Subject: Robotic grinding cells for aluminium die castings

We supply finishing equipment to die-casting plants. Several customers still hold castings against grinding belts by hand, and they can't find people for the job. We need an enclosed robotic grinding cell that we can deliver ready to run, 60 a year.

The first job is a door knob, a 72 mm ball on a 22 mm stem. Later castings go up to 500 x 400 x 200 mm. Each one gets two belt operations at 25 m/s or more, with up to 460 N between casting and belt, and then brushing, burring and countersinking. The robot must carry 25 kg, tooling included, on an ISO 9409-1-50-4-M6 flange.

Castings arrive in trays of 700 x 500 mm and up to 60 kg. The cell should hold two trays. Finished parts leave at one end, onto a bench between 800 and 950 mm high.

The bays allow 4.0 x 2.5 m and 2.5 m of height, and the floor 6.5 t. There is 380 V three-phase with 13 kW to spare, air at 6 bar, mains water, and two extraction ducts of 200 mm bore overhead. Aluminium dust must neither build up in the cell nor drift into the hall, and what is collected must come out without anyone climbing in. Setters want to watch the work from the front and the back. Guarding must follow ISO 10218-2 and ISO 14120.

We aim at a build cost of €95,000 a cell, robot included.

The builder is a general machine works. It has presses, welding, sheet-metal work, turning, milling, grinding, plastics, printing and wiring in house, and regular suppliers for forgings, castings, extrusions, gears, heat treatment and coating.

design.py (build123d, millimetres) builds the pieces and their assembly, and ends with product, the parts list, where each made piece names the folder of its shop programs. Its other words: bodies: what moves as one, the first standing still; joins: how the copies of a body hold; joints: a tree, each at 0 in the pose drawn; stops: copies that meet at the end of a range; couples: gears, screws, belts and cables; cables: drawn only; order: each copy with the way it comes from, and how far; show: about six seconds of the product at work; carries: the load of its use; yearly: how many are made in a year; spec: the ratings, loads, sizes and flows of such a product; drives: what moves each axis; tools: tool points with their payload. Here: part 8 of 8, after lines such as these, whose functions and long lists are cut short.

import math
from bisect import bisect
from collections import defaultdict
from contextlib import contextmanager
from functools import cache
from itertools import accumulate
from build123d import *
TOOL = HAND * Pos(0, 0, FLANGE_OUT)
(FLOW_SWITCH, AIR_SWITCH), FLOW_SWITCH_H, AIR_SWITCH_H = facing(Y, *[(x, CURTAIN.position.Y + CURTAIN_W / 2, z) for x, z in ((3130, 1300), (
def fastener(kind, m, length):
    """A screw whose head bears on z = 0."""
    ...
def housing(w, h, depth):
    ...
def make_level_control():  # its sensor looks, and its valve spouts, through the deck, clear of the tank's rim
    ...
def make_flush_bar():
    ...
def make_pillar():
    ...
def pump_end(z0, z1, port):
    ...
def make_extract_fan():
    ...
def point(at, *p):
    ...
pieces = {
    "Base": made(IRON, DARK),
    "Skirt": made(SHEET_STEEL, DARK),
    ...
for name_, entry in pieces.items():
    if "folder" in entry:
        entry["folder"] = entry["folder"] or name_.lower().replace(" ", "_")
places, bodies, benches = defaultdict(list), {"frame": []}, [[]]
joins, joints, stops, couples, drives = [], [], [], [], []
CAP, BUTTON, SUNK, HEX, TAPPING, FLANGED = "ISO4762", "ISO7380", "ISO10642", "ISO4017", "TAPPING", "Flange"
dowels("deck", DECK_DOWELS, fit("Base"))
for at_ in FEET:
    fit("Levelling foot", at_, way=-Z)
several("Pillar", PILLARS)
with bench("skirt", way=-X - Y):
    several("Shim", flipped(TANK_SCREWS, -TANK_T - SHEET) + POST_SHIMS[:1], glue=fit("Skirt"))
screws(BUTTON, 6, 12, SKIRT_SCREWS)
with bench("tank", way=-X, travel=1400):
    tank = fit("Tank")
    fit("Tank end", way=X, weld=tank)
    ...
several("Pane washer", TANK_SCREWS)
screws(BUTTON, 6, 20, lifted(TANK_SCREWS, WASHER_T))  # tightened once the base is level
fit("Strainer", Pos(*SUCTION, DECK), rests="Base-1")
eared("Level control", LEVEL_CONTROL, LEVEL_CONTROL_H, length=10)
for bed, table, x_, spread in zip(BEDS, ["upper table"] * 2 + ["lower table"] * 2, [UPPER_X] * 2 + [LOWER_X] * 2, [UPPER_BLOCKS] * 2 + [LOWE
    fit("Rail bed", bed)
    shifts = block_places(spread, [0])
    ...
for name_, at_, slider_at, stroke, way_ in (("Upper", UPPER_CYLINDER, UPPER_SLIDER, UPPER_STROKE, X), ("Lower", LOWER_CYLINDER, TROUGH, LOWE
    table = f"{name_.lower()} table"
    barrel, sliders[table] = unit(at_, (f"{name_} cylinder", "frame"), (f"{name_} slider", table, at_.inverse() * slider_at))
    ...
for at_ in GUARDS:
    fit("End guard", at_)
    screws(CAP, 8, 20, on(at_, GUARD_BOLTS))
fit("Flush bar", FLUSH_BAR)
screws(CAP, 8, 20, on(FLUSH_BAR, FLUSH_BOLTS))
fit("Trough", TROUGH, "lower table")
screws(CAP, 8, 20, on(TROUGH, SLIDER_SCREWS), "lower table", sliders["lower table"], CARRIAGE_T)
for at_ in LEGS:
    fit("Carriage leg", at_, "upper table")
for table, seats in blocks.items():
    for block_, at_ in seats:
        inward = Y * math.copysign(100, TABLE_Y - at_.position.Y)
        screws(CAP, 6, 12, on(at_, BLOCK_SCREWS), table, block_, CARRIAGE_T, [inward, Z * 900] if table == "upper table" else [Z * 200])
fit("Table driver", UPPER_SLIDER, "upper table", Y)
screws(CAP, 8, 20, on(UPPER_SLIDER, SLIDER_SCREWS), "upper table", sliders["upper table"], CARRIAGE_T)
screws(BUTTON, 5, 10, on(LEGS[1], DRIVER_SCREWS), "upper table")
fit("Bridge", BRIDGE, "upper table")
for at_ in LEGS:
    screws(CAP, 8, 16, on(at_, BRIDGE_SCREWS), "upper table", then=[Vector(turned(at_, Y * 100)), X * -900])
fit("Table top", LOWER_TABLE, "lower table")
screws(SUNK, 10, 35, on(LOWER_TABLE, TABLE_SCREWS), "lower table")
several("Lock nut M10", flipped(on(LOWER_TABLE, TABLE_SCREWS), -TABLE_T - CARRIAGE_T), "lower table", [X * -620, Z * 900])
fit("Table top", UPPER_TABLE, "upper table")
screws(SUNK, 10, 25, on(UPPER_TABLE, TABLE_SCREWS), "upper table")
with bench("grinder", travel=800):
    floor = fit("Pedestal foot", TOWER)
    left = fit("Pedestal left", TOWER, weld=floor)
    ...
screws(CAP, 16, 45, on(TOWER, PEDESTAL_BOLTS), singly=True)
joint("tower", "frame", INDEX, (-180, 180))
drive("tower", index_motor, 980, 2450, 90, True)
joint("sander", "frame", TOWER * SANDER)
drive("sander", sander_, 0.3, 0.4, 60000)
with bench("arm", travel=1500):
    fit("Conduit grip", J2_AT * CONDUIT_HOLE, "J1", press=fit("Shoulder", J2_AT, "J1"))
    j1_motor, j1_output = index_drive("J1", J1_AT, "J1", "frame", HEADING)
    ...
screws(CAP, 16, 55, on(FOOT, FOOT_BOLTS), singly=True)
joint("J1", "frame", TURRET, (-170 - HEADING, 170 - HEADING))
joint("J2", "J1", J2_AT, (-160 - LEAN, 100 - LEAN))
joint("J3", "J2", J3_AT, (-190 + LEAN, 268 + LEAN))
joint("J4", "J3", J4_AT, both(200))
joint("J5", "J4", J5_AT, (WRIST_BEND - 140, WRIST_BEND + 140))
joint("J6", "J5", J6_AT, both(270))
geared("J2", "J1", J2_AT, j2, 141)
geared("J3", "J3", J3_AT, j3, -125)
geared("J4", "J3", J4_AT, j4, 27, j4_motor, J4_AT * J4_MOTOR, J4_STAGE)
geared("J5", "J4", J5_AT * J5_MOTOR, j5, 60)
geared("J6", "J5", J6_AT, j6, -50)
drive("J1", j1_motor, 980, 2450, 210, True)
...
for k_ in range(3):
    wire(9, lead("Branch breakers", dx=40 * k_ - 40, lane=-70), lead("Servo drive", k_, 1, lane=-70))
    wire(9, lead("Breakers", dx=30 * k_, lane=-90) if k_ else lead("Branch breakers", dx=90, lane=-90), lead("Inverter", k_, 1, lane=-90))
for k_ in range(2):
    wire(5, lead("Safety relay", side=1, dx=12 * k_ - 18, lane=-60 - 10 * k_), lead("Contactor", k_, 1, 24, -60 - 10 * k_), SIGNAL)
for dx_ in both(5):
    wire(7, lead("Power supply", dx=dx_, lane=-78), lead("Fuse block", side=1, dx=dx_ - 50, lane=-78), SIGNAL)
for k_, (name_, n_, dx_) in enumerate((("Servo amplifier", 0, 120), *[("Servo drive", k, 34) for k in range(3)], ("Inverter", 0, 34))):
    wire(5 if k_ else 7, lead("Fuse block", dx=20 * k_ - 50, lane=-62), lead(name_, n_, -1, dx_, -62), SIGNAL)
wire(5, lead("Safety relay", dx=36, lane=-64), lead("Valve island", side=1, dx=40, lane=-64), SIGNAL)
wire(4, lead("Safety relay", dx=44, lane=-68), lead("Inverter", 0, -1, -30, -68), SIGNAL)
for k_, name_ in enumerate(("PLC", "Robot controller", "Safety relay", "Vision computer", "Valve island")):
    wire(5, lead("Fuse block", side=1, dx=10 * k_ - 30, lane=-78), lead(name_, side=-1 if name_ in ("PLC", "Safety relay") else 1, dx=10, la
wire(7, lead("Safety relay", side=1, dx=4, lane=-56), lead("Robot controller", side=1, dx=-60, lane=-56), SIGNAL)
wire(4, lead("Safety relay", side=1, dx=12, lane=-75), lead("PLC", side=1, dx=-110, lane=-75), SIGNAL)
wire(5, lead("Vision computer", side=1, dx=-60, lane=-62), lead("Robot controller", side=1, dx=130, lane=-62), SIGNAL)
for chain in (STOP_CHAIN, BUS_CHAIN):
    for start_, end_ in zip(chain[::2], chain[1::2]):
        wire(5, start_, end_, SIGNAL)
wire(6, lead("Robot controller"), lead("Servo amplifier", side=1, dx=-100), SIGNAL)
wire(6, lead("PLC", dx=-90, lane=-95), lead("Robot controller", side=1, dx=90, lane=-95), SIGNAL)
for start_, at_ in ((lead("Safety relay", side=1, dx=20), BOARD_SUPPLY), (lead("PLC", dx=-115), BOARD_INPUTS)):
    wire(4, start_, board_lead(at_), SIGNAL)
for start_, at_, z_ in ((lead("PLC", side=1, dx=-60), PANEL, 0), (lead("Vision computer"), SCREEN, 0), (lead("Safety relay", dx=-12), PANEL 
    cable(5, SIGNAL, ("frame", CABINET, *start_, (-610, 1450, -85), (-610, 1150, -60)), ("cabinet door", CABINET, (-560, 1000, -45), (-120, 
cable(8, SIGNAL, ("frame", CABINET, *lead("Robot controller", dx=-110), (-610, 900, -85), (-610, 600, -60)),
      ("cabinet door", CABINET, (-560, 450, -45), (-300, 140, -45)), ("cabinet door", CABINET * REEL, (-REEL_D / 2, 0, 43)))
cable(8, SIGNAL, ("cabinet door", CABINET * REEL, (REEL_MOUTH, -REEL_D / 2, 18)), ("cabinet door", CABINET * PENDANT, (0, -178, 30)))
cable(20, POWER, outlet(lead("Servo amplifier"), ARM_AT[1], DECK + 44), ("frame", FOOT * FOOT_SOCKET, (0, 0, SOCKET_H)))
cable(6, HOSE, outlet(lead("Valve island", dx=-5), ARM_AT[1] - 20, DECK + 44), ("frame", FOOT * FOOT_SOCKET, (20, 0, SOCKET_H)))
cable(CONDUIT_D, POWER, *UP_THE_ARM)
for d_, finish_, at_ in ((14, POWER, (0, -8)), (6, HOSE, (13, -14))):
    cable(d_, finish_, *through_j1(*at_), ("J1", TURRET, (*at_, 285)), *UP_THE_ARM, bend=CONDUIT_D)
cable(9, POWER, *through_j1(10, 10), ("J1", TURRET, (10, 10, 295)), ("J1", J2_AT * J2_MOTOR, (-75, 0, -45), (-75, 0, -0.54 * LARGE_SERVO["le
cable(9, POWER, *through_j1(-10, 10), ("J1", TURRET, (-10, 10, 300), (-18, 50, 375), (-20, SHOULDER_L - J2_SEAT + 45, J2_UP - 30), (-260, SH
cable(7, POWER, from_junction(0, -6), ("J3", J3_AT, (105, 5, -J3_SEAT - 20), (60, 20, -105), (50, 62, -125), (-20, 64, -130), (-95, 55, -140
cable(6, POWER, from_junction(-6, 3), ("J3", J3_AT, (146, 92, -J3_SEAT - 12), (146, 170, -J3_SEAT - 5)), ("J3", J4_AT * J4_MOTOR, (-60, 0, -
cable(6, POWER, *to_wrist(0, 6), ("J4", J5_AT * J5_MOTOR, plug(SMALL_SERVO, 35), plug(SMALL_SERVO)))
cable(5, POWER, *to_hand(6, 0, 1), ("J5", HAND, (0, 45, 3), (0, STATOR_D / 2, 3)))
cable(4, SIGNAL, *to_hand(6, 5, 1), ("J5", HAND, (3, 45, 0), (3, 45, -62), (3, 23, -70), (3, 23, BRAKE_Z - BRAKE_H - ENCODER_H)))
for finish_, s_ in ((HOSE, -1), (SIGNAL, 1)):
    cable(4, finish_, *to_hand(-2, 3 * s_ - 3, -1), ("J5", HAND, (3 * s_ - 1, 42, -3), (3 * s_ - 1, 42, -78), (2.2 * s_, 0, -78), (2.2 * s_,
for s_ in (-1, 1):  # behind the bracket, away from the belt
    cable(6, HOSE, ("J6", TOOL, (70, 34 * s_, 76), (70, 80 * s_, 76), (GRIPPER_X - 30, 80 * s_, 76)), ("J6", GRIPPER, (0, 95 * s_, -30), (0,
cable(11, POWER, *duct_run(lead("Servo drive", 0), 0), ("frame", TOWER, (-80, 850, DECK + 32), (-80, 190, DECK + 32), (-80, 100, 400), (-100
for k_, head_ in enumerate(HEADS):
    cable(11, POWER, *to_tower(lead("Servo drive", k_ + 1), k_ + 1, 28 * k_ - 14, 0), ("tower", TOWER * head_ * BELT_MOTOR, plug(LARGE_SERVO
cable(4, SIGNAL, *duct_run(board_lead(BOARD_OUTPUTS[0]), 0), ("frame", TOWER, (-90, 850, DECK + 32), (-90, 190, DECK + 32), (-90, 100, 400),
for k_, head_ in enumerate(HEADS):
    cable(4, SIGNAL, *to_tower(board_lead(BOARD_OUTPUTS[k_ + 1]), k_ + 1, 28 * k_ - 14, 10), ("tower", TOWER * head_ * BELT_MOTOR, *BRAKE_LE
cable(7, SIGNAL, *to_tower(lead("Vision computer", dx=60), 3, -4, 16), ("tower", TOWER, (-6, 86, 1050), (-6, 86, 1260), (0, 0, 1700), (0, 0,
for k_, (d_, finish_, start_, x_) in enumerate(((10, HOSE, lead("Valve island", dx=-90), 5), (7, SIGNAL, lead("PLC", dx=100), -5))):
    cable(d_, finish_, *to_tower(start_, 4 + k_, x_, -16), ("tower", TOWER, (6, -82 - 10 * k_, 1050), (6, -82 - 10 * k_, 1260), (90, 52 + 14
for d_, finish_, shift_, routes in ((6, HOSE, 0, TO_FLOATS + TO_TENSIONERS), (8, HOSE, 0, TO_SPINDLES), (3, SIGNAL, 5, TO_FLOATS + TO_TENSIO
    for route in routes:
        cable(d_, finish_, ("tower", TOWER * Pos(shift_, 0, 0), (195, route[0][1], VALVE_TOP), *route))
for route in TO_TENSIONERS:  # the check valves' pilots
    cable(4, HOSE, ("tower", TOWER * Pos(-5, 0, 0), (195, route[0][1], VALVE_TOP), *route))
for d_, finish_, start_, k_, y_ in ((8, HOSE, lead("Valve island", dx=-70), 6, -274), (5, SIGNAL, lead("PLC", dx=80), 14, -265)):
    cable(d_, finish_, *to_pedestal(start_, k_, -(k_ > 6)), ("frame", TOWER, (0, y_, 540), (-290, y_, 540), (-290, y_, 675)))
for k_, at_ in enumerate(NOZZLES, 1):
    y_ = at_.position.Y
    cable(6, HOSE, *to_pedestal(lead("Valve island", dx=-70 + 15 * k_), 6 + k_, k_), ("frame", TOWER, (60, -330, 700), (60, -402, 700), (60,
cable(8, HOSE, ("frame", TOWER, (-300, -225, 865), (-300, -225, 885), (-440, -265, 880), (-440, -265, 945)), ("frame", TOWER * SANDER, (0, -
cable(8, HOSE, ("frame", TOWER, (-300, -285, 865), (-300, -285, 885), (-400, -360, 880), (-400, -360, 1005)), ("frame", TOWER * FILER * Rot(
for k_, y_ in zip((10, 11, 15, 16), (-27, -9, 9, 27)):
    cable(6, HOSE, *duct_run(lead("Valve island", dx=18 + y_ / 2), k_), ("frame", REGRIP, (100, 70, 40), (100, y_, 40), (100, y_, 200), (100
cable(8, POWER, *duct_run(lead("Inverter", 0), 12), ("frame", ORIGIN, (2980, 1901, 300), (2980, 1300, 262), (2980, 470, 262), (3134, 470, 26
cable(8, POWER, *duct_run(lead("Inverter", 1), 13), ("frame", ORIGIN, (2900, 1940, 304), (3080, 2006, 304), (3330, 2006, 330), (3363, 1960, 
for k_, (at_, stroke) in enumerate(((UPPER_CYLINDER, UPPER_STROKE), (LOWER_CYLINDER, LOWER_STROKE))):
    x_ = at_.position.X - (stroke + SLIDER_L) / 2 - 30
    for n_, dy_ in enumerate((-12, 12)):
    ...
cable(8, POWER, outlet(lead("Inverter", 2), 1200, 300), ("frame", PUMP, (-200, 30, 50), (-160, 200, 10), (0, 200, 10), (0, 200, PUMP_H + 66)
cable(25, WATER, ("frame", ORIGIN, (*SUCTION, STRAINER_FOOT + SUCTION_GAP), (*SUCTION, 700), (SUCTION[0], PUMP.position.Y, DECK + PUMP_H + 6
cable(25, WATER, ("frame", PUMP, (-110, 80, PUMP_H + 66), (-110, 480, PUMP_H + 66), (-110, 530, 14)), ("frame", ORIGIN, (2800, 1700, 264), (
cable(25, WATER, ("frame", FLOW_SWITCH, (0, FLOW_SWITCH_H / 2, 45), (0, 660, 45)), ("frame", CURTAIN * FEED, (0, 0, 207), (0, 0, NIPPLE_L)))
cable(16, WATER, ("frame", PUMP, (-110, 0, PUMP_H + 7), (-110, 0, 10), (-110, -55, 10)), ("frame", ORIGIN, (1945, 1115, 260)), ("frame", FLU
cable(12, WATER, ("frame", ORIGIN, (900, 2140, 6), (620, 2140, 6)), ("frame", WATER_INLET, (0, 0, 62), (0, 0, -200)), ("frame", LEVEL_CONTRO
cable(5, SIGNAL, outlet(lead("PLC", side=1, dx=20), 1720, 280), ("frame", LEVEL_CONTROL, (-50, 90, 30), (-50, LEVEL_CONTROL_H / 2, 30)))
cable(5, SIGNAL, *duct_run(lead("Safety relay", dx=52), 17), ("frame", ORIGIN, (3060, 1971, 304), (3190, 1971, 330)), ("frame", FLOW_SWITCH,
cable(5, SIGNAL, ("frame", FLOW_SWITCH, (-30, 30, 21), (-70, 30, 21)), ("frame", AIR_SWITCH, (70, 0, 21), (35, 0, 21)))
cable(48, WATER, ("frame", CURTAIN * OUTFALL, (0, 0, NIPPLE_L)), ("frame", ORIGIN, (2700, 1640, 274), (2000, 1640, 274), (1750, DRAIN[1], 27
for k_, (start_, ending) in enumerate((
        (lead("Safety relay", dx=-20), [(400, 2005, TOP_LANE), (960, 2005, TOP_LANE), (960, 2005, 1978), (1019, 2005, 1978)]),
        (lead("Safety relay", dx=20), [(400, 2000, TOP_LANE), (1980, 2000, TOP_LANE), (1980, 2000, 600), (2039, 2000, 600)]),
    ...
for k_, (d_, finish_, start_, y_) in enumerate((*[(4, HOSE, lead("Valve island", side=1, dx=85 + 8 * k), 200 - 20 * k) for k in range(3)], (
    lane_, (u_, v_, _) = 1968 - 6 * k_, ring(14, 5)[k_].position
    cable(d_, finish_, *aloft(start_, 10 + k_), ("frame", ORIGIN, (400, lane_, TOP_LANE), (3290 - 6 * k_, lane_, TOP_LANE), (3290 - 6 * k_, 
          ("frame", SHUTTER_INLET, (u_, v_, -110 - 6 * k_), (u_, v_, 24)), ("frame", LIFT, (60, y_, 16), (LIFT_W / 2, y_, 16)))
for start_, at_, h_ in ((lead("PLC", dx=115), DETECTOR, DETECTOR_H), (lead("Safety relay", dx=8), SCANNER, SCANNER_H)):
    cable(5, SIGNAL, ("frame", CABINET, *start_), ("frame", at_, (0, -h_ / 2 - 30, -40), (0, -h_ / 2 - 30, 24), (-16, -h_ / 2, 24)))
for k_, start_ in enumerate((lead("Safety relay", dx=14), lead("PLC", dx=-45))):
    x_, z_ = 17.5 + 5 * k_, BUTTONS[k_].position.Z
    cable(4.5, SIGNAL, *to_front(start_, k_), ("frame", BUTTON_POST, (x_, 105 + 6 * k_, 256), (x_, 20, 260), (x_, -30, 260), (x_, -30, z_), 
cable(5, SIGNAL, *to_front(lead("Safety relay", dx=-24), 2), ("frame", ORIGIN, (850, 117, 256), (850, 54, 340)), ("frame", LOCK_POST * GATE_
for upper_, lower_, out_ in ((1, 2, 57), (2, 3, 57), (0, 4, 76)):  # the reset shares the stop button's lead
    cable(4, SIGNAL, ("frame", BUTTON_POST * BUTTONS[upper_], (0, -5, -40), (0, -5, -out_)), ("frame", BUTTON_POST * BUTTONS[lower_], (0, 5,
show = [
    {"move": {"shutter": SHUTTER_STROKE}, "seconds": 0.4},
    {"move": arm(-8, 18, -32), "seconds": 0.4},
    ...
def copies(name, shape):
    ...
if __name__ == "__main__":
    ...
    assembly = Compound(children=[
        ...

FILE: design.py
        *copies("Pump head", pump_end(-130, -90, True)),  # Pump head
        *copies("Pump cowl", pump_end(90, 120, False)),  # Pump cowl
        *copies("Extract fan", make_extract_fan()),  # Extract fan
        *copies("Flow switch", housing(60, FLOW_SWITCH_H, 62)),  # Flow switch
        *copies("Air switch", housing(70, AIR_SWITCH_H, 45)),  # Air switch
        *copies("Level control", make_level_control()),  # Level control
        *copies("Flush bar", make_flush_bar()),  # Flush bar
        *copies("Pillar", make_pillar()),  # Pillar
        *copies("Button screw M4x8", fastener(BUTTON, 4, 8)),  # Button screw M4x8
        *copies("Button screw M4x10", fastener(BUTTON, 4, 10)),  # Button screw M4x10
        *copies("Button screw M5x10", fastener(BUTTON, 5, 10)),  # Button screw M5x10
        *copies("Button screw M6x12", fastener(BUTTON, 6, 12)),  # Button screw M6x12
        *copies("Button screw M6x16", fastener(BUTTON, 6, 16)),  # Button screw M6x16
        *copies("Button screw M6x20", fastener(BUTTON, 6, 20)),  # Button screw M6x20
        *copies("Button screw M6x25", fastener(BUTTON, 6, 25)),  # Button screw M6x25
        *copies("Button screw M8x16", fastener(BUTTON, 8, 16)),  # Button screw M8x16
        *copies("Button screw M8x20", fastener(BUTTON, 8, 20)),  # Button screw M8x20
        *copies("Cap screw M3x8", fastener(CAP, 3, 8)),  # Cap screw M3x8
        *copies("Cap screw M3x35", fastener(CAP, 3, 35)),  # Cap screw M3x35
        *copies("Cap screw M4x12", fastener(CAP, 4, 12)),  # Cap screw M4x12
        *copies("Cap screw M4x16", fastener(CAP, 4, 16)),  # Cap screw M4x16
        *copies("Cap screw M4x20", fastener(CAP, 4, 20)),  # Cap screw M4x20
        *copies("Cap screw M5x16", fastener(CAP, 5, 16)),  # Cap screw M5x16
        *copies("Cap screw M5x20", fastener(CAP, 5, 20)),  # Cap screw M5x20
        *copies("Cap screw M5x55", fastener(CAP, 5, 55)),  # Cap screw M5x55
        *copies("Cap screw M6x12", fastener(CAP, 6, 12)),  # Cap screw M6x12
        *copies("Cap screw M6x16", fastener(CAP, 6, 16)),  # Cap screw M6x16
        *copies("Cap screw M6x20", fastener(CAP, 6, 20)),  # Cap screw M6x20
        *copies("Cap screw M6x25", fastener(CAP, 6, 25)),  # Cap screw M6x25
        *copies("Cap screw M6x45", fastener(CAP, 6, 45)),  # Cap screw M6x45
        *copies("Cap screw M6x70", fastener(CAP, 6, 70)),  # Cap screw M6x70
        *copies("Cap screw M6x75", fastener(CAP, 6, 75)),  # Cap screw M6x75
        *copies("Cap screw M8x16", fastener(CAP, 8, 16)),  # Cap screw M8x16
        *copies("Cap screw M8x20", fastener(CAP, 8, 20)),  # Cap screw M8x20
        *copies("Cap screw M8x25", fastener(CAP, 8, 25)),  # Cap screw M8x25
        *copies("Cap screw M8x30", fastener(CAP, 8, 30)),  # Cap screw M8x30
        *copies("Cap screw M8x35", fastener(CAP, 8, 35)),  # Cap screw M8x35
        *copies("Cap screw M8x100", fastener(CAP, 8, 100)),  # Cap screw M8x100
        *copies("Cap screw M10x20", fastener(CAP, 10, 20)),  # Cap screw M10x20
        *copies("Cap screw M10x25", fastener(CAP, 10, 25)),  # Cap screw M10x25
        *copies("Cap screw M10x30", fastener(CAP, 10, 30)),  # Cap screw M10x30
        *copies("Cap screw M10x40", fastener(CAP, 10, 40)),  # Cap screw M10x40
        *copies("Cap screw M10x120", fastener(CAP, 10, 120)),  # Cap screw M10x120
        *copies("Cap screw M12x35", fastener(CAP, 12, 35)),  # Cap screw M12x35
        *copies("Cap screw M12x40", fastener(CAP, 12, 40)),  # Cap screw M12x40
        *copies("Cap screw M12x45", fastener(CAP, 12, 45)),  # Cap screw M12x45
        *copies("Cap screw M16x45", fastener(CAP, 16, 45)),  # Cap screw M16x45
        *copies("Cap screw M16x55", fastener(CAP, 16, 55)),  # Cap screw M16x55
        *copies("Countersunk screw M10x25", fastener(SUNK, 10, 25)),  # Countersunk screw M10x25
        *copies("Countersunk screw M10x35", fastener(SUNK, 10, 35)),  # Countersunk screw M10x35
        *copies("Flange screw M12x35", fastener(FLANGED, 12, 35)),  # Flange screw M12x35
        *copies("Hexagon screw M6x40", fastener(HEX, 6, 40)),  # Hexagon screw M6x40
        *copies("Tapping screw 4.2x13", fastener(TAPPING, 4.2, 13)),  # Tapping screw 4.2x13
        *copies("Tapping screw 4.2x16", fastener(TAPPING, 4.2, 16)),  # Tapping screw 4.2x16
    ])

product = {
    "name": "Enclosed robotic grinding cell",
    "yearly": 60,
    "pieces": pieces,
    "bodies": bodies,
    "joins": joins,
    "joints": joints,
    "stops": stops,
    "couples": couples,
    "drives": drives,
    "tools": [{"on": "Tool flange-1", "at": point(TOOL), "payload_kg": 25}],
    "cables": cables,
    "order": benches[0],
    "show": show,
    "carries": [{"on": ["Table top-1"], "newtons": 600}, {"on": ["Table top-2"], "newtons": 600}],  # a tray of castings on each
    "spec": {"size": [3550, 2200, 2250], "grams": 5_500_000, "volts": 380, "watts": 13000, "mates": [["Tool flange-1", "PCD 50"]],
             "loads": [{"on": "Contact wheel-1", "newtons": 460, "way": [1, 0, 0]}]},  # the work pressed on the belt
}
